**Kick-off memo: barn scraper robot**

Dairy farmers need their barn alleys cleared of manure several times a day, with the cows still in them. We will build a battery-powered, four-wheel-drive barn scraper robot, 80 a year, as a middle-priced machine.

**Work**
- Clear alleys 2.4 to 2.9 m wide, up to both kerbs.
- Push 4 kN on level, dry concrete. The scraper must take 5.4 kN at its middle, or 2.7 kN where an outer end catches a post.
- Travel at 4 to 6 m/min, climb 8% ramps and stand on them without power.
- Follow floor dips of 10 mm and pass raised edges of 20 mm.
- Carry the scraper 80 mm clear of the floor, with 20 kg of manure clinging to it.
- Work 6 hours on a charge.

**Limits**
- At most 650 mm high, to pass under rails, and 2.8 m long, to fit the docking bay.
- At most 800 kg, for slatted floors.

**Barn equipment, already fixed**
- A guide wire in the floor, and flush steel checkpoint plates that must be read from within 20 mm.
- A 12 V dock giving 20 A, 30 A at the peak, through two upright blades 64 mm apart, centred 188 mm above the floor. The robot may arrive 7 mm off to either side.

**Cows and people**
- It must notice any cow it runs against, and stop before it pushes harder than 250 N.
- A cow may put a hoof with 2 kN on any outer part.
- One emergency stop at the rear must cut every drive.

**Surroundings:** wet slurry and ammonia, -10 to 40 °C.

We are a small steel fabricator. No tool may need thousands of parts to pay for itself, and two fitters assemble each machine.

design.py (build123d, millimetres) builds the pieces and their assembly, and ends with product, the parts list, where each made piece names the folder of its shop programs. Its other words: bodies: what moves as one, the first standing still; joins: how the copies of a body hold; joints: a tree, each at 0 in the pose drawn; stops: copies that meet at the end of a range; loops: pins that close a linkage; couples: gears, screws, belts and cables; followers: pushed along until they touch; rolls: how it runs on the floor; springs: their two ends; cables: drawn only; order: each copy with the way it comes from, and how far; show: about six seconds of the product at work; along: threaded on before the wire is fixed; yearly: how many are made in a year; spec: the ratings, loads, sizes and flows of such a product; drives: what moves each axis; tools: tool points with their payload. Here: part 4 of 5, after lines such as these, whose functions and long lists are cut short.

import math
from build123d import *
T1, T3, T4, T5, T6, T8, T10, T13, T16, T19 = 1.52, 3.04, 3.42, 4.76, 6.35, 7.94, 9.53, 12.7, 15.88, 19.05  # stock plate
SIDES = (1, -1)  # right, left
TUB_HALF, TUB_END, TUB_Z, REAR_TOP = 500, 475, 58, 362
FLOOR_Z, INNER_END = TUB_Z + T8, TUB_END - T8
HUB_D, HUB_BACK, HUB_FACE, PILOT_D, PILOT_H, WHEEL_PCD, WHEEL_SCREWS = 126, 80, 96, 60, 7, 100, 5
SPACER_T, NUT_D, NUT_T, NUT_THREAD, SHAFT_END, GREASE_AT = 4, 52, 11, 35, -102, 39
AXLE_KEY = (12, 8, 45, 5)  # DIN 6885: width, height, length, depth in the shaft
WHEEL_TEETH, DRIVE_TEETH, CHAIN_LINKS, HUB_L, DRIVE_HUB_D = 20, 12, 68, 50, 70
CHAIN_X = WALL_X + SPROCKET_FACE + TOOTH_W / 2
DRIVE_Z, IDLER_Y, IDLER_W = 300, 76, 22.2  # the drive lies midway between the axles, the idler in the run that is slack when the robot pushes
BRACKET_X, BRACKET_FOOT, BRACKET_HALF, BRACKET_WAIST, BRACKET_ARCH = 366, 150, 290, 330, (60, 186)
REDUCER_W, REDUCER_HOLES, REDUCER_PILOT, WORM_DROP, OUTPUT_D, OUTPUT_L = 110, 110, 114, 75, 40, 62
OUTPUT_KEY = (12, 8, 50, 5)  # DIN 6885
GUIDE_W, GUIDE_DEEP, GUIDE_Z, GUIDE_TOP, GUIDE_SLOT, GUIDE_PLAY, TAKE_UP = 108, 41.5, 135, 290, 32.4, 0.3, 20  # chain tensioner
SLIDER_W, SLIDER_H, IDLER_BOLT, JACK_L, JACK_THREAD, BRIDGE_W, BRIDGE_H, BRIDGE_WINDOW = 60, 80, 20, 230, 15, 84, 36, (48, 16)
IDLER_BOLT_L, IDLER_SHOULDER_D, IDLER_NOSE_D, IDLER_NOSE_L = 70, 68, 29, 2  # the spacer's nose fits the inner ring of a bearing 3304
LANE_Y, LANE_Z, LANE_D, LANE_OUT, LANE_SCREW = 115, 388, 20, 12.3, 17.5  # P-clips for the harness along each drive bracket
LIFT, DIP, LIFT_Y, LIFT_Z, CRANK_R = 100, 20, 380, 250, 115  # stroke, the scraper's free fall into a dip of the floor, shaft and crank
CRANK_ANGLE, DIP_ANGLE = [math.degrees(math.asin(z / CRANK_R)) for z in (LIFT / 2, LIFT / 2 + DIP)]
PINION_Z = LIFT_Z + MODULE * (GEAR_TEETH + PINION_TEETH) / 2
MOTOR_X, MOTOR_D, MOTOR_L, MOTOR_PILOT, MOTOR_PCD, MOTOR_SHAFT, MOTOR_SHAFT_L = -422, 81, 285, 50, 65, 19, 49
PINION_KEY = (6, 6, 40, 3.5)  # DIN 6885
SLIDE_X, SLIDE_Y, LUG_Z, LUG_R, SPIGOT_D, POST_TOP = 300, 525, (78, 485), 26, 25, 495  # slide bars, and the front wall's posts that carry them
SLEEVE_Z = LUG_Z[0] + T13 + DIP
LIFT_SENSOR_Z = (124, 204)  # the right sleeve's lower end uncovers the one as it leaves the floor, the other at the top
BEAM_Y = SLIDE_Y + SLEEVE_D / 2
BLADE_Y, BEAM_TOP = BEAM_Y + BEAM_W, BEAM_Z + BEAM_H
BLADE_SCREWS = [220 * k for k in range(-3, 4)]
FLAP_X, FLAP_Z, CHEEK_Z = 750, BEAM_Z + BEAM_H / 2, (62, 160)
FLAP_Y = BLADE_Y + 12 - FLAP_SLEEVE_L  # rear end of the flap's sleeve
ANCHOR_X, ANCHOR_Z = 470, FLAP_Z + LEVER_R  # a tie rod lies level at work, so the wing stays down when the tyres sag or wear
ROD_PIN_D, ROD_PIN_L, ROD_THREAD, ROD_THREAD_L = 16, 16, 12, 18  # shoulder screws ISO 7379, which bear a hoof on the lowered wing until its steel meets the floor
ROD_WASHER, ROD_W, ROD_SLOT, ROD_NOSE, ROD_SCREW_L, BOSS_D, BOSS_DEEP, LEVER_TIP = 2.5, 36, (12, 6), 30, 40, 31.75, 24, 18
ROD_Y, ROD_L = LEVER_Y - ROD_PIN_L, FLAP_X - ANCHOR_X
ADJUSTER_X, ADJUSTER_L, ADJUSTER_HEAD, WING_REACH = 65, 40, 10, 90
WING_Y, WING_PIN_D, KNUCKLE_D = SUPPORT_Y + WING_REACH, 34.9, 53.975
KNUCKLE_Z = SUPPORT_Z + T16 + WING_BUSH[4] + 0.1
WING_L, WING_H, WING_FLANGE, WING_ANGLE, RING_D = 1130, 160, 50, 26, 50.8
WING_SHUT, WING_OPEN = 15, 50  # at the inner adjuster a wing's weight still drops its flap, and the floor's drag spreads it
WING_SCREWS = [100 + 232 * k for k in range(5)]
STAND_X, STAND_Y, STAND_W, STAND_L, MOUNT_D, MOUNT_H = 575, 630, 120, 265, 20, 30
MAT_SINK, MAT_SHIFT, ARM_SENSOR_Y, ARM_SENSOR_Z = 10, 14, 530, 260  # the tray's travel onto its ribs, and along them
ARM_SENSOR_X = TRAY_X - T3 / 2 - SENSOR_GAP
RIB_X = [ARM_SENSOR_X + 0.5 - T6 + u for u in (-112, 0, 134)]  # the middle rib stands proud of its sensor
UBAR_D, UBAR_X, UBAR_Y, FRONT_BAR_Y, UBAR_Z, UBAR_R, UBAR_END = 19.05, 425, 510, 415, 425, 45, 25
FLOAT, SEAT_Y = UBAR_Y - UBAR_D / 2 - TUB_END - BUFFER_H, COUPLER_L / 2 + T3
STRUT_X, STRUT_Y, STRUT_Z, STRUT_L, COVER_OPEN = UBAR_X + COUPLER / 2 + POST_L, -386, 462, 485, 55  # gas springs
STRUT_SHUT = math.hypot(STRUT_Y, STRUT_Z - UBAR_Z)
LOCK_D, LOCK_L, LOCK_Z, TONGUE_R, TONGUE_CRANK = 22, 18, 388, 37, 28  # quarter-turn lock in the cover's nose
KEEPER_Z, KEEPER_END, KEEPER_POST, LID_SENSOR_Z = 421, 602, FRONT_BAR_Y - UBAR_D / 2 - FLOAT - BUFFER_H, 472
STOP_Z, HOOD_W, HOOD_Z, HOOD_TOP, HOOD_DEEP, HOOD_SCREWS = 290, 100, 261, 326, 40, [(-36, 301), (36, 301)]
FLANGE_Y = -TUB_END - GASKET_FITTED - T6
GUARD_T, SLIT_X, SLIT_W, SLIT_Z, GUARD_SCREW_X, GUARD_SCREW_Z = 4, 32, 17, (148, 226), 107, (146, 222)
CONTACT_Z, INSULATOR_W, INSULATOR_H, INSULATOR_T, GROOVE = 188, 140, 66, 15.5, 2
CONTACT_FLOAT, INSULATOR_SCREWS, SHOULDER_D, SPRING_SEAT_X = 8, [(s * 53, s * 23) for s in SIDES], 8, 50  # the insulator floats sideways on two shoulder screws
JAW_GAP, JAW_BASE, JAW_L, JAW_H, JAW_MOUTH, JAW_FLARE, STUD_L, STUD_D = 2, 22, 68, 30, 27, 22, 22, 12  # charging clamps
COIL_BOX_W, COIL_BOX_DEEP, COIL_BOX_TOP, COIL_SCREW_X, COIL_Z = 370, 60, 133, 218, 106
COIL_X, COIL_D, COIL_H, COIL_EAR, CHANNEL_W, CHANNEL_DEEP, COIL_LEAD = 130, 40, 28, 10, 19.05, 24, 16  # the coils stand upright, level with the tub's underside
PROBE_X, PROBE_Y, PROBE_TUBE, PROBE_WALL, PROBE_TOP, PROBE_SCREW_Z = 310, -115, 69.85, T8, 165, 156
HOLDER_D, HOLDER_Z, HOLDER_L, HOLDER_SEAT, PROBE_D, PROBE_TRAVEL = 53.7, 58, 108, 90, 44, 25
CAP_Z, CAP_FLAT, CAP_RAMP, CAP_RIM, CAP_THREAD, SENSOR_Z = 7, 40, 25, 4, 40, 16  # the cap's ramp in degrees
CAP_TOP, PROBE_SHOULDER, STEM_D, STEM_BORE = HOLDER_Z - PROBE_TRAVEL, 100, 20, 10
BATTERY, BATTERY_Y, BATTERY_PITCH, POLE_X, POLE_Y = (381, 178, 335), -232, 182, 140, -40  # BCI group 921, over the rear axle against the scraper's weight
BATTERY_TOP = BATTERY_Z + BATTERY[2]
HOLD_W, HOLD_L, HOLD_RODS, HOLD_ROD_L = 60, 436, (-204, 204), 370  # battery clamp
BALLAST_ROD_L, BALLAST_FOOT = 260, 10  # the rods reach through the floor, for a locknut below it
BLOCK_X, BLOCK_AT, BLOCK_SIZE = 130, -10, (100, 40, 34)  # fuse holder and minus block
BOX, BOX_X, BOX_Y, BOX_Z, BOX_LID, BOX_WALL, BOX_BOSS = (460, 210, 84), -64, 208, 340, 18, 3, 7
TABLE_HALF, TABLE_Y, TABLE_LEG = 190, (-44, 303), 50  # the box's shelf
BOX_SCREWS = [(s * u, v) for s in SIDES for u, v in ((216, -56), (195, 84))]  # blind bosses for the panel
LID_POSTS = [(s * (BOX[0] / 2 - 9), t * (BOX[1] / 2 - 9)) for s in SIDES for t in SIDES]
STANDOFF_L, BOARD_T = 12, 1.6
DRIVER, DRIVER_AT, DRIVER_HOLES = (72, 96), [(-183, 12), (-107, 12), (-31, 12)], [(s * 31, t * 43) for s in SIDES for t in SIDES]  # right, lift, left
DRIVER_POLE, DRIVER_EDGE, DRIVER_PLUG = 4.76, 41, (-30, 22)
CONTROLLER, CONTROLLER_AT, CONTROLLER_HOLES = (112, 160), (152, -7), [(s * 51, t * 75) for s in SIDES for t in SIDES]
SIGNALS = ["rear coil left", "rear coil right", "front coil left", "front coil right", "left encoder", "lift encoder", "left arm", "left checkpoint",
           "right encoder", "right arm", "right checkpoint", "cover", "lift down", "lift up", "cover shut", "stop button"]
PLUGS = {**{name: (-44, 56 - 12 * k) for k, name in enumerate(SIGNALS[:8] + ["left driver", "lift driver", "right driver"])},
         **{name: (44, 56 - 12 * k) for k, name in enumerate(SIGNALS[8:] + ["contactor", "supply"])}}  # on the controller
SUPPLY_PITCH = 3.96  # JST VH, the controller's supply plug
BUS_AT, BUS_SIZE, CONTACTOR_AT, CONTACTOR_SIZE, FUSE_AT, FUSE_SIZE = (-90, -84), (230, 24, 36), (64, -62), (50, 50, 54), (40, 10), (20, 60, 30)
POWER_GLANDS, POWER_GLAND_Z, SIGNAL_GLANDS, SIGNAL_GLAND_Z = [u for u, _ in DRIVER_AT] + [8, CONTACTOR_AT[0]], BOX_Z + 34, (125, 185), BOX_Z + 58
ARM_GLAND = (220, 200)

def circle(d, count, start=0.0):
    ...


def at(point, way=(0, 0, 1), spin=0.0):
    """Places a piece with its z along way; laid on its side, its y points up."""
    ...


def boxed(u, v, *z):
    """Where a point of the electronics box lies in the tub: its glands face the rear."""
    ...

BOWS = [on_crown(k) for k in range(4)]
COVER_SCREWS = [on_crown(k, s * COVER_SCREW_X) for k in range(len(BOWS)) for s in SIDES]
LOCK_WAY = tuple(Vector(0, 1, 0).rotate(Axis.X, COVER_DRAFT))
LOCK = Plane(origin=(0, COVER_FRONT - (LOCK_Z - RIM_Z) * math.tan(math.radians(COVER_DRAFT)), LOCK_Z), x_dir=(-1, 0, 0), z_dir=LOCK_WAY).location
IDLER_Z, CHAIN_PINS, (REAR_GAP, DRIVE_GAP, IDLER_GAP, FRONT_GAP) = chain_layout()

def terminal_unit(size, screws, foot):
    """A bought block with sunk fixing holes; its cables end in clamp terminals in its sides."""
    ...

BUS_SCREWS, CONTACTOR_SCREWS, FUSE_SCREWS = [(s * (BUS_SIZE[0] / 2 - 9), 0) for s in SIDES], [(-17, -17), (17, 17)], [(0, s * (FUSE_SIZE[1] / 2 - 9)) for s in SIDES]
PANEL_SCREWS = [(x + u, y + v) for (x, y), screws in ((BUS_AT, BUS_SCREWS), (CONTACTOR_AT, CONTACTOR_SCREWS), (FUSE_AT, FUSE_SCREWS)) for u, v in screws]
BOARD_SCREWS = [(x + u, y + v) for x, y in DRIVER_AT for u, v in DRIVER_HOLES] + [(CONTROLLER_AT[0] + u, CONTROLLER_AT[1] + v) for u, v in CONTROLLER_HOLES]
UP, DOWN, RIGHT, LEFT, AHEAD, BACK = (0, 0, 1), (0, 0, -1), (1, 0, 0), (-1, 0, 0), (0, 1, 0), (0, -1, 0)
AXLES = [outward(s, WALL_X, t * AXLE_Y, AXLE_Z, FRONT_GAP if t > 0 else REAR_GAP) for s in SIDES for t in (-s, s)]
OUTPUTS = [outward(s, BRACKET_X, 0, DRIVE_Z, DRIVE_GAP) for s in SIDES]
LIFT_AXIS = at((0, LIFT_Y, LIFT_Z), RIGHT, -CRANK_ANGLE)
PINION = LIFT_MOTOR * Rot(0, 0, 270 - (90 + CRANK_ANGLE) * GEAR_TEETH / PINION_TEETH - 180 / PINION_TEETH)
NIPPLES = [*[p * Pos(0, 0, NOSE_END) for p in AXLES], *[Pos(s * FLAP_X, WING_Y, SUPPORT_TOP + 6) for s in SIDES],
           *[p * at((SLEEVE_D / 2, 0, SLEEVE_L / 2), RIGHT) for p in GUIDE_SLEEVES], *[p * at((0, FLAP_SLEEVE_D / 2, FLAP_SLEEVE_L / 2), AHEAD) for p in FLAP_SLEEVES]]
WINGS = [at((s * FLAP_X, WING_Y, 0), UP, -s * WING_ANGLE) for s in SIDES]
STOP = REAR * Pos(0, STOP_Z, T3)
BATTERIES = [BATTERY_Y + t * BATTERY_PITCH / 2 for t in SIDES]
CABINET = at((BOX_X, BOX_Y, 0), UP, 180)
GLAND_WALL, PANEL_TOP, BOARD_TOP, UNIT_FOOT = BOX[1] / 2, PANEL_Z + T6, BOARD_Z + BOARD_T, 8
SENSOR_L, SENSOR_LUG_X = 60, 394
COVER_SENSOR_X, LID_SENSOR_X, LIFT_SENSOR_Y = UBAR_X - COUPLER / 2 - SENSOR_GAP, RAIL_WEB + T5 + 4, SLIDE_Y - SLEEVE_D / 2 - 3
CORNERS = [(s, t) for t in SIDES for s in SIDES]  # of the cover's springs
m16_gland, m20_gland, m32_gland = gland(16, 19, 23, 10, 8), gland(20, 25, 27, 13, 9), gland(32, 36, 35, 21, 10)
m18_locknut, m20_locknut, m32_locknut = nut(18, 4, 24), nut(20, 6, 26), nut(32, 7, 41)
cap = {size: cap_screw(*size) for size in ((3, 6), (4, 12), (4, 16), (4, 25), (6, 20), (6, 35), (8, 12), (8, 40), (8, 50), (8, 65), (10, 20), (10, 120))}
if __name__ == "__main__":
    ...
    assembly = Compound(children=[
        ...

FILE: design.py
        CABINET * Pos(*BUS_AT, PANEL_TOP) * terminal_unit(BUS_SIZE, BUS_SCREWS, UNIT_FOOT),  # Bus block-1
        CABINET * Pos(*CONTACTOR_AT, PANEL_TOP) * terminal_unit(CONTACTOR_SIZE, CONTACTOR_SCREWS, UNIT_FOOT),  # Contactor-1
        CABINET * Pos(*FUSE_AT, PANEL_TOP) * terminal_unit(FUSE_SIZE, FUSE_SCREWS, UNIT_FOOT),  # Control fuse-1
        *[CABINET * Pos(u, v, PANEL_TOP + UNIT_FOOT) * cap[4, 16] for u, v in PANEL_SCREWS],  # Panel screw
        *[CABINET * at((u, GLAND_WALL, POWER_GLAND_Z), AHEAD) * m20_gland for u in POWER_GLANDS],  # Power gland
        *[CABINET * at((u, GLAND_WALL - BOX_WALL, POWER_GLAND_Z), BACK) * m20_locknut for u in POWER_GLANDS],  # Power gland nut
        *[CABINET * at((u, GLAND_WALL, SIGNAL_GLAND_Z), AHEAD) * m32_gland for u in SIGNAL_GLANDS],  # Signal gland
        *[CABINET * at((u, GLAND_WALL - BOX_WALL, SIGNAL_GLAND_Z), BACK) * m32_locknut for u in SIGNAL_GLANDS],  # Signal gland nut
    ])


# ---- Pieces

STEEL, S355, A2, RED, ZINC, BRIGHT = "mild steel S235", "structural steel S355", "stainless steel 304", "#c8202a paint", "zinc steel", "steel"


def made(material, finish, *names):
    return {name: {"folder": name.lower().replace(" ", "_"), "material": material, "finish": finish} for name in names}


def bought(what, *names, **more):
    return {name: {"bought": what, **more} for name in names}


def thread(male, d, pitch, z0, z1, x=0.0, y=0.0):
    return {"male": male, "d": d, "pitch": pitch, "from": [x, y, z0], "to": [x, y, z1]}


def one(k, *names):
    """Copy k of each of these pieces."""
    return [f"{name}-{k}" for name in names]


def lot(name, count, k=1):
    """The k-th lot of count copies of a piece."""
    return [f"{name}-{count * (k - 1) + i + 1}" for i in range(count)]


GEARMOTOR = "DC helical-worm gear motor 12 V 350 W 3000 rpm, 480:1, 280 N m (350 at the peak), with spring-applied brake and encoder"
LIFT_GEARMOTOR = "DC planetary gear motor 12 V 180 W 3000 rpm, 308:1, 120 N m (180 at the peak), with spring-applied brake and encoder"
COVER_LOCK = "quarter-turn lock 22 mm with a square insert and a cranked tongue, stainless, with a friction O-ring"
STOP_BUTTON = "emergency stop button 22 mm, 33 mm head, twist release, 2 NC"
GAS_SPRING = "gas spring with eyes 8/18, stroke 200, length 485, 400 N"
WHEEL, TAPER = "wheel 4.00-8, foam-filled block tyre on a five-hole rim", "taper roller bearing 32008, 40 x 68 x 19"
CHAIN = f"roller chain ISO 606 16B-1, {CHAIN_LINKS} links with a connecting link"
IDLER, ENCLOSURE = "idler sprocket 16B-1, 12 teeth, on a double-row ball bearing 3304-2RS", "polycarbonate enclosure 460 x 210 x 102, IP66, with brass inserts and fixing feet"
# Screws and set screws without a locknut go in with thread lock, which also seals the tub's tapped holes.
PIECES = {
    **made(STEEL, RED, "Tub pan", "Side wall", "Drive bracket", "Tensioner guide", "Tensioner bridge", "Lifting eye", "Lower lug", "Floating lug", "Upper lug", "Tie rod boss",
           "Sensor tube", "Sensor lug", "Spring stop", "Latch keeper", "Battery tray", "Box shelf", "Bearing housing", "Front section", "Beam", "Beam cap", "Blade", "Guide sleeve",
           "Flap sleeve", "Gusset", "Arm cheek", "Arm end", "Mat stand", "Mat rib", "Stop hood", "Charging flange", "Charging nose", "Nose face", "Guard strip", "Guard plate",
           "Skid packer", "Ballast plate"),
    **made(S355, RED, "Lift slide", "Skid"),
    **made(STEEL, ZINC, "Tensioner slider", "Crank", "Motor plate", "Blade clamp", "Mat tray", "Mat target", "Flap lever", "Tie rod", "Wing knuckle", "Wear ring", "Wing clamp",
           "Bar coupler", "Strut post", "Spring seat", "Right rail", "Left rail", "Strut ear", "Battery clamp", "End washer", "Bearing plate", "Cover spacer"),
    **made(S355, ZINC, "Shoe", "Shoe leg", "Hinge support", "Hinge ear", "Flap pin", "Right wing", "Left wing", "Wing back", "Wing stop", "Cover bow"),
    **made("steel C45", ZINC, "Idler spacer", "U bar", "Front bar", "Wheel shaft"),
    **made("steel C45", BRIGHT, "Axle spacer"),
    **made("aluminium 5052-H32", "aluminium", "Board panel"),
    **made("case-hardening steel 16MnCr5", BRIGHT, "Lift gear", "Lift pinion"),
    **made(A2, "stainless steel", "Lift shaft", "Slide bar", "Wing pin", "Centring spring", "Sensor spring", "Contact spring"),
    **made("stainless steel 420", "stainless steel", "Lift pin"),
    **made("rubber", "black rubber", "Blade rubber", "Wing rubber", "Ring skirt", "Arm mat", "Charging gasket", "Splash guard"),
    **made("acetal (POM)", "black plastic", "Bar bearing", "Insulator", "Sensor slide"),
    **made("HDPE", "black plastic", "Sensor holder", "Wear cap"),
    **made("HDPE", "#c8202a plastic", "Coil box"),
    **made("HDPE", "#a9c4dc plastic", "Cover"),
    **made("phosphor bronze", "tin", "Charging clamp"),
    **made("brass C360", "brass", "Contact spacer"),
    **made("brass C260", "brass", "Contact nut"),
    **made("FR4", "green", "Driver board", "Controller board"),
    **bought(GEARMOTOR, "Reducer", material="cast iron", finish="#3c5a78 paint", grams=17000),
    **bought(GEARMOTOR, "Traction motor", material="steel", finish="black paint", grams=7200),
    **bought(GEARMOTOR, "Reducer shaft", material="steel", finish=BRIGHT, grams=1450),
    **bought(LIFT_GEARMOTOR, "Lift motor", material="steel", finish="black paint", grams=6500, threads=[thread(False, 6, 1, 0, -14, u, v) for u, v in circle(MOTOR_PCD, 4, 45)]),
    **bought(LIFT_GEARMOTOR, "Lift motor shaft", material="steel", finish=BRIGHT, grams=250, threads=[thread(False, 6, 1, MOTOR_SHAFT_L, MOTOR_SHAFT_L - 18)]),
    **bought(WHEEL, "Rim", material="steel", finish="dark grey paint", grams=3700),
    **bought(WHEEL, "Tyre", material="rubber", finish="black rubber", grams=8500),
    **bought(TAPER, "Bearing cup", material="bearing steel 100Cr6", finish="ground steel", grams=89),
    **bought(TAPER, "Bearing cone", material="bearing steel 100Cr6", finish="ground steel", grams=181),
    **bought("cassette seal 50 x 72 x 12 with its own stainless sleeve and dirt lips, nbr", "Shaft seal", material="rubber NBR", finish="black rubber", grams=70),
    **bought("self-locking shaft nut KM7, M35 x 1.5", "Axle nut", material="steel", finish=BRIGHT, grams=80, threads=[thread(False, NUT_THREAD, 1.5, 0, NUT_T)]),
    **bought("sprocket 16B-1, 20 teeth, bore 40, keyway 12", "Wheel sprocket", material="steel C45", finish="blackened steel", grams=3750),
    **bought("sprocket 16B-1, 12 teeth, hardened, bore 40, keyway 12", "Drive sprocket", material="steel C45", finish="blackened steel", grams=1450,
             threads=[{"male": False, "d": 6, "pitch": 1, "from": [DRIVE_HUB_D / 2, 0, HUB_L / 2], "to": [23.3, 0, HUB_L / 2]}]),
    **bought(IDLER, "Idler sprocket", material="steel C45", finish="blackened steel", grams=790),
    **bought(IDLER, "Idler race", material="bearing steel 100Cr6", finish="ground steel", grams=85),
    **bought(CHAIN, "Chain", material="steel", finish="grey steel", grams=4700),
    **{name: {"bought": "parallel key DIN6885 A {} x {} x {}".format(*key), "material": "steel C45", "finish": BRIGHT}
       for name, key in (("Axle key", AXLE_KEY), ("Output key", OUTPUT_KEY), ("Pinion key", PINION_KEY))},
    **bought("slotted spring pin ISO 8752 10 x 60, heavy duty", "Gear pin", material="spring steel", finish="blackened steel", grams=24),
    **bought("slotted spring pin ISO 8752 5 x 28, stainless", "Bar pin", material=A2, finish="stainless steel", grams=3),
    **bought("moulded polymer plain bush 35 x 39 x 16, flange 47, for 80 MPa", "Lift shaft bush", material="PA6-GF30", finish="dark grey plastic", grams=7),
    **bought("moulded polymer plain bush 35 x 39 x 30, for 80 MPa", "Sleeve bush", material="PA6-GF30", finish="dark grey plastic", grams=10),
    **bought("press-in rod wiper 35 x 45 x 7, nbr", "Sleeve wiper", material="rubber NBR", finish="black rubber", grams=12),
    **bought("flanged bronze bush ISO 4379 50 x 58 x 40, flange 66, with grease groove", "Flap bush", material="phosphor bronze", finish="bronze", grams=265),
    **bought("flanged bronze bush ISO 4379 35 x 41 x 30, flange 47, with grease groove", "Wing bush", material="phosphor bronze", finish="bronze", grams=105),
    **bought("push-in blanking plug for a 39 mm hole", "Wall plug", material="LDPE", finish="#c8202a plastic", grams=6),
    **bought("shaft circlip DIN 471 35 x 1.5, groove 33 x 1.6, stainless", "Wing pin circlip", material="stainless spring steel 301", finish="stainless steel", grams=4, flexible=True),
    **bought("shaft circlip DIN 471 20 x 1.2, groove 19 x 1.3, stainless", "Slide circlip", material="stainless spring steel 301", finish="stainless steel", grams=1.3),
    **bought("straight hydraulic grease nipple, thread M8 x 1", "Grease nipple", material="steel", finish=ZINC, grams=5, threads=[thread(True, 8, 1, 0, -5.5)]),
    **bought("shoulder screw 16 x 16, M12, ISO 7379, stainless A2-70", "Anchor screw", "Lever pivot screw", material=A2, finish="stainless steel", grams=72,
             threads=[thread(True, ROD_THREAD, 1.75, 0, -ROD_THREAD_L)]),
    **bought("shoulder screw 8 x 12, M6, ISO 7379, stainless", "Gas spring screw", material=A2, finish="stainless steel", grams=12, threads=[thread(True, 6, 1, 0, -11)]),
    **bought("shoulder screw 8 x 16, M6, ISO 7379, stainless", "Insulator screw", material=A2, finish="stainless steel", grams=14, threads=[thread(True, 6, 1, 0, -11)]),
    **bought("rubber buffer mount 20 x 30 M6, 40 Shore A, stud 18 mm and tapped hole", "Mat mount", material="rubber NR", finish="black rubber", grams=22,
             threads=[thread(True, 6, 1, 0, -18), thread(False, 6, 1, MOUNT_H, MOUNT_H - 8)]),
    **bought(COVER_LOCK, "Lock body", material=A2, finish="stainless steel", grams=42, threads=[thread(True, LOCK_D, 1.5, -0.5, -LOCK_L)]),
    **bought(COVER_LOCK, "Lock plug", material=A2, finish="stainless steel", grams=22),
    **bought(COVER_LOCK, "Lock nut", material=A2, finish="stainless steel", grams=10, threads=[thread(False, LOCK_D, 1.5, 0, 5)]),
    **bought(COVER_LOCK, "Lock tongue", material=A2, finish="stainless steel", grams=38),
    **bought("rubber stop buffer 20 x 10, M6 stud", "Buffer", material="rubber NR", finish="black rubber", grams=9, threads=[thread(True, 6, 1, 0, -T8)]),
    **bought(GAS_SPRING, "Gas spring tube", material=STEEL, finish="black paint", grams=158),
    **bought(GAS_SPRING, "Gas spring rod", material="steel C35", finish="chrome", grams=115),
    **bought(STOP_BUTTON, "Stop button body", material="pa6", finish="#c8202a plastic", grams=14, threads=[thread(True, 22, 1.5, -0.5, -13)]),
    **bought(STOP_BUTTON, "Stop button head", material="pa6", finish="#e8401c plastic", grams=9),
    **bought(STOP_BUTTON, "Stop button nut", material="pa6", finish="grey plastic", grams=4, threads=[thread(False, 22, 1.5, 0, 5)]),
    **bought(STOP_BUTTON, "Stop button contacts", material="pa6", finish="grey plastic", grams=28),
    **bought("inductive proximity sensor M18 x 1, flush, 10-30 V, NPN normally closed, range 5 mm", "Arm sensor", "Cover sensor", material="brass", finish="nickel", grams=60,
             threads=[thread(True, 18, 1, -0.5, -56)]),
    **bought("inductive proximity sensor M18 x 1, flush, 10-30 V, NPN normally open, range 8 mm", "Lift sensor", "Lid sensor", material="brass", finish="nickel", grams=60,
             threads=[thread(True, 18, 1, -0.5, -56)]),
    **bought("inductive proximity sensor M30 x 1.5, 10-30 V, NPN normally open, range 22 mm", "Checkpoint sensor", material="brass", finish="nickel", grams=150,
             threads=[thread(True, 30, 1.5, -0.5, -56)]),
    **bought("sensor locknut M18 x 1", "Lift sensor nut", "Arm sensor nut", "Cover sensor nut", "Lid sensor nut", material="brass", finish="nickel", grams=8,
             threads=[thread(False, 18, 1, 0, 4)]),
    **bought("potted guide-wire pickup coil 10 mH, 40 across and 28 high", "Guide coil", material="PA6", finish="black plastic", grams=110),
    **bought("AGM deep-cycle battery 12 V 215 Ah, BCI group 921", "Battery", material="ABS", finish="dark grey plastic", grams=60000,
             threads=[thread(False, 8, 1.25, BATTERY[2] + 6, BATTERY[2] - 8, s * POLE_X, POLE_Y) for s in SIDES]),
    **bought("cable lug DIN 46235, 25 mm2, M8", "Battery lug", "Contact lug", material="copper", finish="tin", grams=15),
    **bought("fuse holder with a removable 100 A main fuse and a 40 A fuse for the charging branch, four clamp terminals 25 mm2", "Fuse holder", material="PA6", finish="red plastic",
             grams=240),
    **bought("blade fuse holder with a 5 A fuse, two clamp terminals 6 mm2", "Control fuse", material="PA6", finish="black plastic", grams=35),
    **bought("distribution block 125 A, four clamp terminals 25 mm2", "Minus block", material="PA6", finish="black plastic", grams=200),
    **bought("two-pole distribution block 125 A with three 50 A MAXI blade fuses", "Bus block", material="PA6", finish="grey plastic", grams=320),
    **bought("DC contactor 125 A, coil 12 V 8 W", "Contactor", material="PA6", finish="black plastic", grams=350),
    **bought(ENCLOSURE, "Electronics box", material="PC", finish="dark grey plastic", grams=780,
             threads=[*[thread(False, 4, 0.7, BOX[2], BOX[2] - 12, u, v) for u, v in LID_POSTS],
                      *[thread(False, 4, 0.7, BOX_WALL + BOX_BOSS, BOX_WALL, u, v) for u, v in BOX_SCREWS]]),
    **bought(ENCLOSURE, "Box lid", material="PC", finish="dark grey plastic", grams=430),
    **bought("cable gland M16 x 1.5, nylon, IP68, multi-hole seal", "Coil gland", "Arm gland", material="pa6", finish="light grey plastic", grams=8,
             threads=[thread(True, 16, 1.5, 0, -8)]),
    **bought("cable gland M20 x 1.5, cable 7 to 13 mm, nylon, IP68", "Power gland", material="pa6", finish="light grey plastic", grams=13,
             threads=[thread(True, 20, 1.5, 0, -9)]),
    **bought("cable gland M32 x 1.5, nylon, IP68, seal for 8 cables of 4 mm", "Signal gland", material="pa6", finish="light grey plastic", grams=32,
             threads=[thread(True, 32, 1.5, 0, -10)]),
    **bought("gland locknut M20 x 1.5", "Power gland nut", material="pa6", finish="light grey plastic", grams=2, threads=[thread(False, 20, 1.5, 0, 6)]),
    **bought("gland locknut M32 x 1.5", "Signal gland nut", material="pa6", finish="light grey plastic", grams=5, threads=[thread(False, 32, 1.5, 0, 7)]),
    **bought("hexagon weld nut DIN 929 M8", "Rail nut", material=STEEL, finish=ZINC, grams=6, threads=[thread(False, 8, 1.25, -0.9, 6.5)]),
    **bought("rubber-lined steel P-clip for a harness of 20 mm, M5", "Harness clip", material="steel", finish=ZINC, grams=10),
    **bought("strip brush 76 long, with nylon bristles of 20 mm in a nylon holder", "Slit brush", material="PA6", finish="black plastic", grams=12),
    **bought("insulating boot for a battery pole", "Pole boot", material="rubber", finish="#c8202a rubber", grams=6),
    **bought("large or penny washer ISO7093 M8, 24 x 2, zinc steel", "Coil box washer", material="steel", finish=ZINC),
    **bought("large or penny washer ISO7093 M6, 18 x 1.6, zinc steel", "Cover washer", material="steel", finish=ZINC),
    **bought("small washer ISO7092 M16, 28 x 2.5, zinc steel", "Tie rod washer", material="steel", finish=ZINC),
    **bought("ISO4762 M6x35", "Coil screw", material=A2, finish="stainless steel"),
    **bought("large or penny washer M6, 25 x 1.5, zinc steel", "Pinion washer", material="steel", finish=ZINC),
    **{name: {"bought": what, "finish": ZINC} for what, names in {
        "ISO4762 M3x6": ["Board screw"], "ISO4762 M4x12": ["Block screw", "Box screw"], "ISO4762 M4x16": ["Panel screw"], "ISO4762 M4x25": ["Box lid screw"],
        "ISO4762 M6x20": ["Lift motor screw"], "ISO4762 M8x12": ["Pole screw"], "ISO4762 M8x40": ["Saddle screw"], "ISO4762 M8x50": ["Contact screw"],
        "ISO4762 M8x65": ["Bar bearing screw", "Hinge screw"], "ISO4762 M10x20": ["Housing screw", "Motor plate screw, thread lock"], "ISO4762 M10x120": ["Reducer screw"],
        "ISO7380 M5x10": ["Box foot screw", "Clip screw"], "ISO7380 M6x10": ["Mat tray screw"],
        "ISO7380 M6x16": ["Pinion screw, thread lock", "Guard plate screw", "Front section screw"], "ISO7380 M6x40": ["Cover screw"], "ISO7380 M8x12": ["Hood screw"],
        "ISO7380 M8x20": ["Flange screw", "Guard screw", "Coil box screw"], "ISO7380 M8x25": ["Blade screw", "Wing screw"], f"ISO4017 M8x{ROD_SCREW_L}": ["Tie rod screw"],
        "ISO4017 M12x20": ["Wheel bolt"], "ISO4017 M12x25": ["Slide bar bolt", "Shoe bolt", "Lever bolt, thread lock"], f"ISO4017 M16x{ADJUSTER_L}": ["Adjuster"],
        f"ISO4017 M{IDLER_BOLT}x{IDLER_BOLT_L}": ["Idler bolt"], "ISO4026 M6x12": ["Sprocket set screw"], "ISO4026 M6x16": ["Crank set screw"],
        "ISO4026 M8x10": ["Coupler set screw", "Holder set screw", "Beam plug", "Skirt screw"], "ISO4026 M12x10": ["Drain plug"], "ISO4032 M6": ["Gas spring nut", "Mat mount nut", "Cover nut"],
        "ISO4032 M8": ["Battery nut", "Ballast nut", "Ballast locknut", "Tie rod locknut"], "ISO4032 M12": ["Tensioner nut"], "ISO4032 M16": ["Adjuster locknut"], "CLINCH M6": ["Front section nut"],
        "ISO7089 M8": ["Saddle washer", "Battery washer", "Ballast washer", "Guard washer"], "ISO7089 M12": ["Shoe washer"], f"ROD M8x{HOLD_ROD_L}": ["Battery rod"], f"ROD M8x{BALLAST_ROD_L}": ["Ballast rod"],
        f"ROD M12x{JACK_L}": ["Tensioner rod"], f"STANDOFF M3x{STANDOFF_L}": ["Standoff"]}.items() for name in names}}

# ---- Mechanism

HANDS = ((1, "right", 1), (2, "left", -1))  # copy, name, side
WHEELS = ("right rear", "right front", "left front", "left rear")
BODIES = {
    "tub": ["Tub pan-1"],
    **{f"{name} wheel": one(k, "Wheel shaft", "Axle spacer", "Axle key", "Wheel sprocket", "Axle nut", "Rim", "Tyre", "Grease nipple") + lot("Bearing cone", 2, k)
                + lot("Wheel bolt", WHEEL_SCREWS, k)
       for k, name in enumerate(WHEELS, 1)},
    "lift shaft": one(1, "Lift shaft", "Lift gear", "Gear pin") + lot("Crank", 2) + lot("Crank set screw", 2) + lot("Lift pin", 2),
    "lift pinion": one(1, "Lift motor shaft", "Pinion key", "Lift pinion", "Pinion washer", "Pinion screw, thread lock"),
    "scraper": [copy for name, count in {
        "Beam": 1, "Beam plug": 1, "Beam cap": 2, "Blade": 1, "Guide sleeve": 2, "Flap sleeve": 2, "Sleeve bush": 4, "Sleeve wiper": 4, "Flap bush": 4, "Gusset": 2, "Lift slide": 2,
        "Arm cheek": 2, "Arm end": 2, "Blade rubber": 1, "Blade clamp": 1, "Blade screw": len(BLADE_SCREWS), "Shoe": 2, "Shoe leg": 2, "Shoe washer": 4, "Shoe bolt": 4,
        "Mat stand": 2, "Mat rib": 6, "Mat mount": 8, "Mat mount nut": 8, "Mat tray": 2, "Mat target": 2, "Mat tray screw": 8, "Arm mat": 2, "Arm sensor": 2,
        "Arm sensor nut": 2}.items() for copy in lot(name, count)] + lot("Grease nipple", len(NIPPLES))[6:],
    "cover carrier": one(1, "Front bar", "U bar") + lot("Bar pin", 2) + lot("Bar coupler", 2) + lot("Coupler set screw", 4) + lot("Strut post", 2) + lot("Gas spring screw", 2, 2),
    **{f"spring seat {k}": one(k, "Spring seat", "Centring spring") for k in range(1, 5)},
    "cover": one(1, "Cover", "Right rail", "Left rail", "Lock body", "Lock nut") + lot("Cover bow", len(BOWS)) + lot("Strut ear", 2)
             + [copy for name in ("Cover spacer", "Cover washer", "Cover screw", "Cover nut") for copy in lot(name, len(COVER_SCREWS))] + lot("Bar bearing", 14)[8:]
             + lot("Hinge screw", 4) + lot("Bearing plate", 2, 3) + lot("Saddle washer", 4) + lot("Saddle screw", 4) + lot("Rail nut", 8) + lot("Gas spring screw", 2)
             + lot("Gas spring nut", 2),
    "cover lock": one(1, "Lock plug", "Lock tongue"),
    "charging contacts": ["Insulator-1"] + [copy for k in (1, 2) for copy in one(k, "Charging clamp", "Contact nut", "Contact spacer", "Contact lug", "Contact screw")],
    "stop button": ["Stop button head-1"],
    **{f"{hand} {body}": copies for k, hand, _ in HANDS for body, copies in {
        "output": one(k, "Reducer shaft", "Output key", "Drive sprocket", "Sprocket set screw"),
        "idler": one(k, "Idler sprocket"),
        "flap": one(k, "Hinge support", "Flap pin", "Flap lever", "Lever bolt, thread lock", "Lever pivot screw", "Wing pin", "Wing pin circlip")
                + one(4 + k, "Grease nipple") + one(2 * k, "End washer") + one(2 + k, "Tie rod washer")
                + lot("Hinge ear", 2, k) + lot("Adjuster", 2, k) + lot("Adjuster locknut", 2, k),
        "tie rod": one(k, "Tie rod", "Tie rod screw", "Tie rod locknut"),
        "wing": [f"{hand.title()} wing-1"] + one(k, "Wing back", "Wing knuckle", "Wing stop", "Wear ring", "Ring skirt", "Skirt screw", "Wing rubber", "Wing clamp") + lot("Wing bush", 2, k)
                + lot("Wing screw", len(WING_SCREWS), k),
        "gas spring": one(k, "Gas spring tube"),
        "gas spring rod": one(k, "Gas spring rod"),
        "checkpoint slide": one(k, "Sensor slide", "Slide circlip", "Checkpoint sensor", "Wear cap")}.items()}}


def joined(kind, base, *copies):
    return [[copy, base, kind] for copy in copies]

JOINS = [
    *joined("weld", "Tub pan-1", *one(1, "Battery tray", "Box shelf", "Latch keeper", "Lower lug", "Floating lug")), *joined("weld", "Drive bracket-1", "Sensor lug-1"),
    *joined("weld", "Beam-1", "Blade-1"), *joined("weld", "Charging nose-1", "Charging flange-1", "Nose face-1"), *joined("press", "Lift gear-1", "Gear pin-1"),
    *joined("glue", "Splash guard-1", *lot("Slit brush", 2)),
    *joined("press", "Side wall-1", "Wall plug-1"), *joined("press", "Side wall-2", "Lift shaft bush-3"), *joined("press", "U bar-1", *lot("Bar pin", 2)),
    *joined("press", "Board panel-1", *lot("Standoff", len(BOARD_SCREWS))), *joined("press", "Front section-1", *lot("Front section nut", 2)),
    *[join for k in range(1, 5) for join in joined("press", f"Bearing housing-{k}", f"Shaft seal-{k}", *lot("Bearing cup", 2, k))],
    *[join for k, hand, _ in HANDS for join in (
        *joined("weld", "Tub pan-1", *one(k, "Side wall", "Drive bracket", "Upper lug", "Tie rod boss", "Sensor tube", "Skid packer")),
        *joined("weld", f"Side wall-{k}", *one(k, "Drive bracket", "Tensioner guide"), *lot("Lifting eye", 2, k)),
        *joined("weld", f"Drive bracket-{k}", f"Tensioner bridge-{k}", f"Spring stop-{k}", f"Spring stop-{k + 2}"),
        *joined("press", f"Guide sleeve-{k}", *lot("Sleeve bush", 2, k), *lot("Sleeve wiper", 2, k)), *joined("press", f"Flap sleeve-{k}", *lot("Flap bush", 2, k)),
        *joined("press", f"Side wall-{k}", f"Lift shaft bush-{k}"), *joined("press", f"Crank-{k}", f"Lift pin-{k}"),
        *joined("weld", "Beam-1", *one(k, "Beam cap", "Guide sleeve", "Gusset", "Lift slide", "Arm cheek", "Mat stand")), *joined("weld", f"Guide sleeve-{k}", f"Gusset-{k}"),
        *joined("weld", f"Flap sleeve-{k}", "Blade-1", f"Arm cheek-{k}"), *joined("weld", f"Arm end-{k}", "Blade-1", f"Arm cheek-{k}"),
        *joined("weld", f"Skid packer-{k}", f"Skid-{k}"), *joined("weld", f"Shoe-{k}", f"Shoe leg-{k}"), *joined("weld", f"Mat stand-{k}", *lot("Mat rib", len(RIB_X), k)), *joined("weld", f"Mat tray-{k}", f"Mat target-{k}"),
        *joined("weld", f"{hand.title()} rail-1", *lot("Rail nut", 4, k), *lot("Cover bow", len(BOWS)), f"Strut ear-{k}"),
        *joined("glue", f"Mat tray-{k}", f"Arm mat-{k}"), *joined("weld", f"Hinge support-{k}", f"Flap pin-{k}", *lot("Hinge ear", 2, k)),
        *joined("snap", f"Wing pin-{k}", f"Wing pin circlip-{k}"), *joined("snap", f"Sensor slide-{k}", f"Slide circlip-{k}"),
        *joined("weld", f"{hand.title()} wing-1", *one(k, "Wing back", "Wing knuckle", "Wing stop", "Wear ring")),
        *joined("weld", f"Wing stop-{k}", *one(k, "Wing knuckle", "Wing back")),
        *joined("press", f"Wing knuckle-{k}", *lot("Wing bush", 2, k)), *joined("weld", f"Bar coupler-{k}", f"Strut post-{k}"), *joined("press", f"Battery-{k}", f"Pole boot-{k}"))]]


def hinge(name, on, moves, point, axis, span=None, **more):
    return {"name": name, "type": "hinge", "on": on, "moves": moves, "at": list(point), "axis": list(axis), **({"range": list(span)} if span else {}), **more}


def slide(name, on, moves, point, axis, span, **more):
    return {**hinge(name, on, moves, point, axis, span, **more), "type": "slide"}


STRUT_WAY = (0, -STRUT_Y / STRUT_SHUT, (UBAR_Z - STRUT_Z) / STRUT_SHUT)
JOINTS = [
    *[hinge(f"{name} wheel", "tub", f"{name} wheel", tuple(p.position), LEFT) for name, p in zip(WHEELS, AXLES)],
    hinge("lift", "tub", "lift shaft", (0, LIFT_Y, LIFT_Z), RIGHT, (CRANK_ANGLE - DIP_ANGLE, 2 * CRANK_ANGLE)),
    hinge("lift pinion", "tub", "lift pinion", (MOTOR_X, LIFT_Y, PINION_Z), RIGHT),
    slide("scraper", "tub", "scraper", (SLIDE_X, SLIDE_Y, SLEEVE_Z), UP, (-DIP, LIFT)),
    slide("cover float", "tub", "cover carrier", (UBAR_X, 0, UBAR_Z), AHEAD, (-FLOAT, FLOAT)),
    *[slide(f"spring seat {k}", "cover carrier", f"spring seat {k}", (s * UBAR_X, t * SEAT_Y, UBAR_Z), (0, t, 0), (0, FLOAT)) for k, (s, t) in enumerate(CORNERS, 1)],
    hinge("cover", "cover carrier", "cover", (0, -UBAR_Y, UBAR_Z), RIGHT, (0, COVER_OPEN), after={"cover lock": 90}),  # to the end of the gas springs' stroke
    hinge("cover lock", "cover", "cover lock", tuple(LOCK.position), LOCK_WAY, (0, 90), holds_by=one(1, "Lock body", "Lock plug")),
    slide("charging contacts", "tub", "charging contacts", (0, FLANGE_Y, CONTACT_Z), RIGHT, (-CONTACT_FLOAT, CONTACT_FLOAT)),
    slide("stop button", "tub", "stop button", tuple(STOP.position), AHEAD, (0, 5), holds_by=one(1, "Stop button body", "Stop button head")),
    *[joint for k, hand, s in HANDS for joint in (
        hinge(f"{hand} output", "tub", f"{hand} output", (s * CHAIN_X, 0, DRIVE_Z), LEFT),
        hinge(f"{hand} idler", "tub", f"{hand} idler", (s * CHAIN_X, IDLER_Y, IDLER_Z), LEFT),
        hinge(f"{hand} flap", "scraper", f"{hand} flap", (s * FLAP_X, FLAP_Y, FLAP_Z), (0, -s, 0), (-4, 23)),
        hinge(f"{hand} tie rod", "tub", f"{hand} tie rod", (s * ANCHOR_X, ROD_Y, ANCHOR_Z), (0, -s, 0), (-5, 21)),
        hinge(f"{hand} wing", f"{hand} flap", f"{hand} wing", (s * FLAP_X, WING_Y, KNUCKLE_Z), (0, 0, -s), (WING_SHUT - WING_ANGLE, WING_OPEN - WING_ANGLE), holds_by="load"),
        hinge(f"{hand} gas spring", "cover", f"{hand} gas spring", (s * STRUT_X, STRUT_Y, STRUT_Z), RIGHT, (-65, 0)),
        slide(f"{hand} gas spring rod", f"{hand} gas spring", f"{hand} gas spring rod", (s * (STRUT_X + 6), 0, UBAR_Z), STRUT_WAY, (0, STRUT_L - STRUT_SHUT)),
        slide(f"{hand} checkpoint slide", "tub", f"{hand} checkpoint slide", (s * PROBE_X, s * PROBE_Y, CAP_TOP), UP, (0, PROBE_TRAVEL)))]]


def chain_drive(k, hand, lead, other):
    """One chain carries the reducer's sprocket, the idler and both wheels of a side."""
    followers = ((f"{WHEELS[other - 1]} wheel", f"Wheel sprocket-{other}", {}), (f"{hand} output", f"Drive sprocket-{k}", {}),
                 (f"{hand} idler", f"Idler sprocket-{k}", {"crossed": True}))
    return [{"follows": joint, "drive": f"{WHEELS[lead - 1]} wheel", "between": [copy, f"Wheel sprocket-{lead}"], "belt": f"Chain-{k}", **more}
            for joint, copy, more in followers]


# ---- Cables

def cable(d, colour, *corners):
    """Straight runs with round bends. A corner is (x, y, z) on the tub, or (x, y, z, body)."""
    points, bodies = [Vector(*c[:3]) for c in corners], [c[3] if len(c) > 3 else "tub" for c in corners]
    ways = [(b - a).normalized() for a, b in zip(points, points[1:])]
    through = [(bodies[0], points[0], ways[0])]
    for body, p, a, b in zip(bodies[1:], points[1:], ways, ways[1:]):
        reach = 3.3 * d * math.tan(math.radians(a.get_angle(b)) / 2)
        through += [(body, p - a * reach, a), (body, p + b * reach, b)] if reach > 0.5 else [(body, p, a)]
    through.append((bodies[-1], points[-1], ways[-1]))
    return {"d": d, "finish": f"{colour} rubber", "through": [[body, [round(v, 2) for v in p], [round(v, 4) for v in way]] for body, p, way in through]}


def plug(name):
    return boxed(CONTROLLER_AT[0] + PLUGS[name][0], CONTROLLER_AT[1] + PLUGS[name][1])


CROSS_Y = BOX_Y - GLAND_WALL - 50  # where the signal cables turn aside behind the box


def run(d, colour, *route):
    """A cable in whose corners None keeps the value of the corner before."""
    corners = [route[0]]
    for corner in route[1:]:
        corners.append(tuple(before if now is None else now for before, now in zip(corners[-1], corner[:3])) + corner[3:])
    return cable(d, colour, *corners)


def signal(name, *route):
    """From its plug on the controller through a hole of a gland's seal, and on by the route."""
    k = SIGNALS.index(name)
    u, v = circle(13, 8, 22.5)[k % 8]
    return run(4, "grey", (*plug(name), BOARD_TOP), (None, None, SIGNAL_GLAND_Z + v), boxed(SIGNAL_GLANDS[k // 8] + u, GLAND_WALL - 22, None), (None, CROSS_Y, None), *route)


BLOCK_LOW, BLOCK_TOP, BLOCK_END = BOX_Z + 12, BOX_Z + BLOCK_SIZE[2], BLOCK_X + BLOCK_SIZE[0] / 2
LUG_END, BUS_TOP = (POLE_Y + 34, BATTERY_TOP + 11.5), PANEL_TOP + BUS_SIZE[2]
CONTACTOR_U, CONTACTOR_V, CONTACTOR_HALF = *CONTACTOR_AT, CONTACTOR_SIZE[0] / 2
MOTOR_END, TERMINAL, ENCODER = MOTOR_X + MOTOR_L, (BRACKET_X - REDUCER_W / 2, 250, DRIVE_Z + 81 - WORM_DROP), (316, DRIVE_Z - WORM_DROP + 30)


def lane(s, k=None, start=CROSS_Y, end=LANE_Y + 50):
    """Out to the side s and through its clips, so that the batteries can be lifted out; k: a thin cable's place round the motor's cable."""
    u, v = (0, -4.4) if k is None else circle(LANE_D - 4.2, 12)[k]
    return [(s * (BRACKET_X - LANE_OUT + u), y, LANE_Z + v) for y in (start, end)]


def coil_route(s, t, k):
    """To the coil on the side s: at the front (t = 1) beside the box's shelf, at the rear behind the batteries. Both ways keep off the motors' cables."""
    y = t * (INNER_END - 39)
    start = [(-TABLE_HALF - 30 - 5 * k, None, None), (None, None, COIL_Z), (None, y, None)] if t > 0 else [*lane(1, 5 + k, end=y), (None, None, COIL_Z + 2.5 * s)]
    return *start, (s * 2.5, None, None), (None, t * (TUB_END + COIL_LEAD), COIL_Z), (s * COIL_X, None, None), (None, None, TUB_Z + COIL_H)


def arm_route(s):
    """Through the front wall, in a slack loop onto the beam, and in the corner behind the blade to the mat's stand."""
    x, z = s * ARM_GLAND[0], BEAM_TOP + 3
    return (*lane(s, 2, end=BRACKET_HALF + 15), (None, None, 295), (None, 345, 290), (x, None, ARM_GLAND[1]), (None, TUB_END + 25, None),
            (s * 70, BEAM_Y - 30, z + 20, "scraper"), (None, BLADE_Y - 9, z, "scraper"), (s * (STAND_X - 25), None, None, "scraper"), (None, BEAM_Y + 10, None, "scraper"),
            (s * (ARM_SENSOR_X - SENSOR_L - 25), None, None, "scraper"), (None, ARM_SENSOR_Y, ARM_SENSOR_Z, "scraper"), (s * (ARM_SENSOR_X - SENSOR_L), None, None, "scraper"))


def checkpoint_route(s, hand):
    body = f"{hand} checkpoint slide"
    return (s * PROBE_X, None, None), (None, s * PROBE_Y, None), (None, None, 300), (None, None, 220, body), (None, None, SENSOR_Z + SENSOR_L, body)


def driver_cables(k, name):
    """Plus, minus and control cable of one driver."""
    u, v = DRIVER_AT[k]
    return [*[run(5, colour, boxed(u + s * DRIVER_POLE, BUS_AT[1] + BUS_SIZE[1] / 2, BUS_TOP - 8), boxed(u + s * DRIVER_POLE, v - DRIVER_EDGE, None), (None, None, BOARD_TOP))
              for s, colour in ((-1, "red"), (1, "black"))],
            run(4, "grey", (*plug(name), BOARD_TOP), (None, None, BOX_Z + 77 + 5 * k), boxed(u + DRIVER_PLUG[0], v + DRIVER_PLUG[1], None), (None, None, BOARD_TOP))]


def motor_cable(k, y, *route):
    return run(11, "black", boxed(POWER_GLANDS[k], DRIVER_AT[k][1] + DRIVER_EDGE, POWER_GLAND_Z), (None, y, None), *route)


def supply_wire(s, colour, z, *route):
    x, y = plug("supply")
    return run(2.4, colour, (x - s * SUPPLY_PITCH / 2, y, BOARD_TOP), (None, None, z), *route)


def battery_cables(s, colour):
    """The leads of both batteries' poles on the side s, and that of the charging clamp, to the fuse holder or the minus block."""
    front, rear, lug = *[y + LUG_END[0] for y in BATTERIES], (s * SLIT_X, FLANGE_Y + STUD_L + 5.5, CONTACT_Z + 34, "charging contacts")
    return [run(9, colour, (s * POLE_X, front, LUG_END[1]), (None, BLOCK_AT, None), (None, None, BLOCK_TOP)),
            run(9, colour, (s * POLE_X, rear, LUG_END[1]), (None, rear + 33, None), (s * 235, None, None), (None, BLOCK_AT + 12, None), (None, None, BLOCK_LOW),
                (s * BLOCK_END, None, None)),
            run(9, colour, lug, (None, None, 255, lug[3]), (s * 220, None, None), (None, BLOCK_AT - 10, None), (None, None, BLOCK_LOW), (s * BLOCK_END, None, None))]


def feed(k, colour, v, *start):
    """From a block on the shelf, under the motors' cables and through the k-th gland."""
    x, y = boxed(POWER_GLANDS[k], v)
    return run(9, colour, *start, (x, CROSS_Y - 15, None), (None, CROSS_Y + 13, POWER_GLAND_Z), (None, y, None))


# Rails. 12 V, 100 A: two 215 Ah batteries in parallel, through the main fuse and the contactor to the bus block.
# 12 V, 30 A: from the charging clamps, through a 40 A fuse of their own in the fuse holder. Pulling the main fuse switches the robot off.
# 12 V, 3 A: from the contactor's inlet through the 5 A control fuse to the controller, for the contactor's coil, the three brakes and, behind a resetting fuse, the sensors.
# 3.3 V, 0.5 A: the controller's regulator, for its logic.
# Left and right traction motor (35 A, and 43 A for 5 s) and lift motor (19 A, and 23 A): each on its driver board, behind a 50 A fuse, by wires and a two-core cable of 6 mm2.
# Each driver has a control cable from the controller, which sets these limits.
# Three encoders, four guide coils, two checkpoint, two arm, two lift, one cover and one lid sensor: each on its input of the controller, by the cable named in SIGNALS.
# The sensors' inputs are optocouplers. Cover and arm sensors conduct while nothing touches, so a cut cable stops the robot.
# Each motor's brake is fed through its encoder's cable. The contactor's coil, the wheel brakes and the lift brake have an output each.
# The stop button and the lid sensor lie in series with these, and so cut all three drives and set the brakes; a watchdog does so if the program hangs.
# Each kind of lead has a plug of its own: supply JST VH, contactor Micro-Fit, and JST XH with 2 pins for coils, 3 for sensors, 4 for the stop button, 5 for drivers, 6 for encoders.
# Plug housings, ferrules and the ties between the clips are not drawn
CABLES = [
    *battery_cables(-1, "red"), *battery_cables(1, "black"),
    feed(4, "red", CONTACTOR_V + CONTACTOR_HALF, (BOX_X - POWER_GLANDS[4], BLOCK_AT + BLOCK_SIZE[1] / 2, BLOCK_LOW)),
    feed(3, "black", BUS_AT[1] + BUS_SIZE[1] / 2, (BLOCK_END - BLOCK_SIZE[0], BLOCK_AT - 10, BLOCK_LOW), (BOX_X - POWER_GLANDS[3], None, None)),
    run(9, "red", boxed(CONTACTOR_U - CONTACTOR_HALF, BUS_AT[1] + 4, BUS_TOP - 10), boxed(BUS_AT[0] + BUS_SIZE[0] / 2, BUS_AT[1] + 4, None)),
    run(5, "red", boxed(FUSE_AT[0] + 5, CONTACTOR_V + CONTACTOR_HALF, PANEL_TOP + 15), boxed(FUSE_AT[0] + 5, FUSE_AT[1] - FUSE_SIZE[1] / 2, None)),
    run(4, "grey", (*plug("contactor"), BOARD_TOP), (None, None, BUS_TOP), boxed(CONTACTOR_U + CONTACTOR_HALF, CONTACTOR_V, None)),
    supply_wire(-1, "red", BUS_TOP + 18, boxed(*FUSE_AT, None), (None, None, PANEL_TOP + FUSE_SIZE[2])),
    supply_wire(1, "black", BUS_TOP + 23, boxed(0, BUS_AT[1], None), (None, None, BUS_TOP)),
    *[wire for k, name in enumerate(("right driver", "lift driver", "left driver")) for wire in driver_cables(k, name)],
    motor_cable(0, CROSS_Y - 19, *lane(1, start=CROSS_Y - 19), (*TERMINAL[:2], None), TERMINAL),
    motor_cable(1, CROSS_Y - 19, (-60, None, LANE_Z), *lane(-1, start=CROSS_Y - 19, end=LANE_Y + 65), (None, 235, 310), (MOTOR_X + 137, 300, PINION_Z - 34), (None, LIFT_Y - 18, None)),
    motor_cable(2, CROSS_Y - 32, (-150, None, None), (-TERMINAL[0], None, LANE_Z + 4), (None, -TERMINAL[1], None), (None, None, TERMINAL[2])),
    *[signal(f"{end} coil {hand}", *coil_route(s, t, k)) for end, t in (("rear", -1), ("front", 1)) for k, hand, s in HANDS],
    signal("left encoder", *lane(-1, 4, end=-TERMINAL[1]), (-TERMINAL[0], -ENCODER[0], None), (None, None, ENCODER[1])),
    signal("right encoder", *lane(1, 4, end=TERMINAL[1]), (TERMINAL[0], ENCODER[0], None), (None, None, ENCODER[1])),
    signal("lift encoder", *lane(-1, 3, end=BRACKET_HALF + 15), (None, None, 298), (None, LIFT_Y, None), (MOTOR_END + 22, None, None), (None, None, PINION_Z - 12), (MOTOR_END, None, None)),
    *[signal(f"{hand} {what}", *route) for _, hand, s in HANDS for what, route in (("arm", arm_route(s)), ("checkpoint", checkpoint_route(s, hand)))],
    signal("stop button", *lane(1, 4, end=-440), (None, None, STOP_Z), (10, None, None)),
    signal("cover", (270, None, None), (None, 0, UBAR_Z), (COVER_SENSOR_X - SENSOR_L, None, None)),
    signal("cover shut", (260, None, None), (None, -35, UBAR_Z), (SENSOR_LUG_X + 1, None, None), (None, None, LID_SENSOR_Z), (LID_SENSOR_X + SENSOR_L + 14, None, None), (None, 0, None),
           (LID_SENSOR_X + SENSOR_L, None, None)),
    *[signal(name, *lane(1, k, end=LIFT_Y + 30), (None, None, z), (SLIDE_X, None, None), (None, LIFT_SENSOR_Y - SENSOR_L, None))
      for name, k, z in zip(("lift down", "lift up"), (1, 3), LIFT_SENSOR_Z)]]


# ---- Order of assembly

def put(copies, way=None, travel=40, **more):
    return {"put": [copies] if isinstance(copies, str) else copies, **({"from": [round(v, 4) for v in way], "travel": travel} if way else {}), **more}


def group(name, steps, way=None, travel=40, **more):
    """Built aside, and then put as one."""
    return [{"group": name, "steps": steps}, put(f"@{name}", way, travel, **more)]


def tub_steps():
    steps = [put("Tub pan-1")]
    for k, hand, s in HANDS:
        wall = [put(f"Side wall-{k}"), put(f"Tensioner guide-{k}", (-s, 0, 0)), put(lot("Lifting eye", 2, k), (s, 0, 0))]
        steps += group(f"{hand} wall", wall, (s, 0, 0), 80) + [put(f"Drive bracket-{k}", (-s, 0, 0), 140), put(f"Tensioner bridge-{k}", UP)]
    return steps + [put(one(1, "Lower lug", "Floating lug") + lot("Upper lug", 2) + lot("Tie rod boss", 2), AHEAD), put(lot("Sensor tube", 2), DOWN, 120),
                    put(lot("Skid packer", 2), DOWN), put(lot("Skid", 2), DOWN),
                    put(one(1, "Sensor lug", "Latch keeper") + lot("Spring stop", 4), UP), put("Battery tray-1", UP, 420), put("Box shelf-1", UP, 420), put("Drain plug-1", UP, 400),
                    put(lot("Arm gland", 2), path=[[0, -12, 0], [0, 0, 400]]), *[put(f"Coil gland-{k}", path=[[0, 12 * t, 0], [100, 0, 0], [0, 0, 400]]) for k, _, t in HANDS]]


def axle_steps(k, s):
    out, inward, key = (s, 0, 0), (-s, 0, 0), tuple(AXLES[k - 1].x_axis.direction)
    axle = [put(f"Bearing housing-{k}"), put(one(2 * k - 1, "Bearing cup", "Bearing cone"), out), put(one(2 * k, "Bearing cup", "Bearing cone"), inward),
            put(f"Shaft seal-{k}", out),
            put(f"Wheel shaft-{k}", out, 180), put(f"Axle spacer-{k}", inward, 70), put(f"Axle key-{k}", key), put(f"Grease nipple-{k}", out)]
    return group(f"axle {k}", axle, out, 130) + [put(copies, path=[[-s * reach, 0, 0], [0, 0, 400]])
                                                 for copies, reach in ((lot("Housing screw", 6, k), 145), (f"Wheel sprocket-{k}", 95), (f"Axle nut-{k}", 50))]


def tensioner_steps(k, s):
    inward = (-s, 0, 0)
    idler = [put(f"Tensioner slider-{k}"), put(f"Idler spacer-{k}", inward), put(one(k, "Idler sprocket", "Idler race"), inward), put(f"Idler bolt-{k}", inward, IDLER_BOLT_L + 10)]
    return [*group(f"idler {k}", idler, path=[[0, 0, round(GUIDE_TOP + SLIDER_H / 2 + 2 - IDLER_Z, 1)], [0, BRACKET_HALF, 0], [0, 0, 400]]),
            put(f"Tensioner nut-{2 * k - 1}", (s, 0, 0), 60), put(f"Tensioner rod-{k}", UP, 220), put(f"Tensioner nut-{2 * k}", UP)]


def drive_steps(k, hand, s):
    key = tuple(OUTPUTS[k - 1].x_axis.direction)
    motor = [put(one(k, "Reducer", "Traction motor", "Reducer shaft")), put(f"Output key-{k}", key), put(f"Drive sprocket-{k}", (s, 0, 0), 60),
             put(f"Sprocket set screw-{k}", key)]
    return [*group(f"{hand} gear motor", motor, path=[[-s * 63, 0, 0], [0, 0, 300]]),
            put(lot("Reducer screw", 4, k), path=[[-s * 300, 0, 0], [0, -200, 0], [0, 0, 300]]),
            put(f"Chain-{k}", in_place="threaded")]


def lift_steps():
    key, set_way = tuple(PINION.x_axis.direction), tuple(LIFT_AXIS.y_axis.direction)
    motor = [put(one(1, "Lift motor", "Lift motor shaft")), put("Pinion key-1", key), put("Motor plate-1", LEFT, 70), put(lot("Lift motor screw", 4), LEFT),
             put("Lift pinion-1", LEFT, 50), put("Pinion washer-1", LEFT), put("Pinion screw, thread lock-1", LEFT, 50)]
    shaft = [put("Lift shaft-1"), put("Crank-1", RIGHT), put("Lift pin-1", RIGHT), put("Crank set screw-1", set_way)]
    return [put(one(1, "Lift shaft bush", "Wall plug"), RIGHT), put(lot("Lift shaft bush", 3)[1:], LEFT), put("Lift gear-1", UP, 300), *group("lift shaft", shaft, RIGHT, 1060),
            put("Gear pin-1", set_way, 300),
            *group("left crank", [put("Crank-2"), put("Lift pin-2", LEFT)], LEFT), put("Crank set screw-2", set_way), *group("lift motor", motor, path=[[18, 0, 0], [0, 0, 200]]),
            put(lot("Motor plate screw, thread lock", 4), AHEAD),
            *group("front section", [put("Front section-1"), put(lot("Front section nut", 2), BACK, 20)], UP, 100), put(lot("Front section screw", 2), AHEAD),
            put(lot("Lift sensor", 2), BACK, 50), put(lot("Lift sensor nut", 2), BACK, 45)]


def scraper_steps():
    steps = [put("Beam-1"), put("Beam cap-1", RIGHT), put("Beam cap-2", LEFT), put("Blade-1", AHEAD), put(lot("Guide sleeve", 2) + lot("Arm cheek", 2), BACK),
             put(lot("Flap sleeve", 2), AHEAD, 200), put(lot("Grease nipple", 2, 5), UP), put(lot("Gusset", 2) + lot("Lift slide", 2) + lot("Mat stand", 2), UP),
             put(lot("Mat rib", 6), UP, 70), put("Arm end-1", RIGHT), put("Arm end-2", LEFT), put("Beam plug-1", UP),
             *[put(one(k, name) + one(k + 2, name), way, 50) for name, ways in (("Sleeve bush", (DOWN, UP)), ("Sleeve wiper", (DOWN, UP)), ("Flap bush", (BACK, AHEAD)))
               for k, way in enumerate(ways, 1)],
             put("Blade rubber-1", DOWN, 80), put("Blade clamp-1", DOWN, 80), put(lot("Blade screw", len(BLADE_SCREWS)), AHEAD), put(lot("Mat mount", 8), UP)]
    for k, hand, s in HANDS:
        steps += [put(f"Grease nipple-{6 + k}", (s, 0, 0)), put(f"Arm sensor-{k}", path=[[-s * 15, 0, 0], [0, -80, 0]]), put(f"Arm sensor nut-{k}", path=[[-s * 60, 0, 0], [0, -80, 0]]),
                  put(lot("Mat mount nut", 4, k), path=[[0, 0, -25], [s * 300, 0, 0]]), *group(f"{hand} tray", [put(f"Mat tray-{k}"), put(f"Mat target-{k}", DOWN)], UP, 70),
                  put(lot("Mat tray screw", 4, k), UP), put(f"Arm mat-{k}", UP)]
        steps += [*group(f"{hand} shoe", [put(f"Shoe-{k}"), put(f"Shoe leg-{k}", UP)], (s, 0, 0), 60), put(lot("Shoe washer", 2, k), (s, 0, 0)),
                  put(lot("Shoe bolt", 2, k), (s, 0, 0))]
        flap = [put(f"Hinge support-{k}"), put(f"Flap pin-{k}", BACK), put(lot("Hinge ear", 2, k), AHEAD), put(lot("Adjuster locknut", 2, k), AHEAD, 120),
                put(lot("Adjuster", 2, k), AHEAD, 130)]
        steps += [*group(f"{hand} flap", flap, AHEAD, 240), *[put(copy, BACK) for copy in (f"Flap lever-{k}", f"End washer-{2 * k}", f"Lever bolt, thread lock-{k}")]]
    return [put(lot("Tie rod washer", 2), AHEAD), put(lot("Tie rod", 2), AHEAD), put(lot("Anchor screw", 2), AHEAD), *group("scraper", steps, AHEAD, 150),
            put(lot("Tie rod washer", 2, 2), BACK), put(lot("Lever pivot screw", 2), BACK),
            *[put(copy, (s, 0, 0), 60) for k, _, s in HANDS for copy in one(k, "Tie rod locknut", "Tie rod screw")],
            put(lot("Slide bar", 2), UP, 440), put(lot("End washer", 4)[::2], DOWN), put(lot("Slide bar bolt", 2), DOWN)]


def wing_steps(k, hand, s):
    outward, behind = tuple(WINGS[k - 1].x_axis.direction * s), tuple(-WINGS[k - 1].y_axis.direction)
    wing = [put(f"{hand.title()} wing-1"), put(f"Wing back-{k}", outward, 60), put(f"Wing stop-{k}", behind, 130), put(f"Wing knuckle-{k}", UP, 150), put(f"Wear ring-{k}", outward, 60),
            put(f"Wing bush-{2 * k - 1}", DOWN), put(f"Wing bush-{2 * k}", UP),
            put(f"Wing rubber-{k}", outward, 60), put(f"Wing clamp-{k}", outward, 60), put(lot("Wing screw", len(WING_SCREWS), k), [-v for v in outward]),
            put(f"Ring skirt-{k}", DOWN, 60), put(f"Skirt screw-{k}", behind, 30)]
    return [*group(f"{hand} wing", wing, AHEAD, 160), put(f"Wing pin-{k}", UP, 200), put(f"Wing pin circlip-{k}", DOWN, 6), put(f"Grease nipple-{4 + k}", UP)]


def rear_steps():
    hood = [put("Stop hood-1"), put(one(1, "Stop button body", "Stop button head"), BACK, 60), put("Stop button nut-1", AHEAD), put("Stop button contacts-1", AHEAD)]
    contacts = [put("Insulator-1"), put(lot("Charging clamp", 2), BACK), put(lot("Contact nut", 2), UP), put("Contact spring-1", RIGHT), put("Contact spring-2", LEFT)]
    studs = [put(lot(name, 2), path=[[0, 300, 0], [0, 0, 400]]) for name in ("Contact spacer", "Contact lug", "Contact screw")]
    nose = [put("Charging flange-1"), put("Charging nose-1", BACK), put("Nose face-1", BACK), *group("contacts", contacts, DOWN, 100), put(lot("Insulator screw", 2), BACK, 110)]
    steps = [*group("stop button", hood, BACK, 70), put(lot("Hood screw", 2), BACK), put("Charging gasket-1", BACK), *group("nose", nose, BACK),
             put(lot("Flange screw", 4), BACK, 20), *studs,
             *group("guard", [put("Splash guard-1"), put(lot("Slit brush", 2), AHEAD)], BACK), put(lot("Guard strip", 2), BACK), put(lot("Guard washer", 4), BACK), put(lot("Guard screw", 4), BACK),
             put("Guard plate-1", UP, 12), put(lot("Guard plate screw", 2), UP)]
    coils = [step for k, way in ((1, BACK), (2, AHEAD)) for step in (
        *group(f"coil box {k}", [put(f"Coil box-{k}"), put(lot("Guide coil", 2, k), DOWN), put(lot("Coil screw", 2, k), DOWN, 50)], way),
        put(lot("Coil box washer", 2, k), way), put(lot("Coil box screw", 2, k), way))]
    return coils + steps
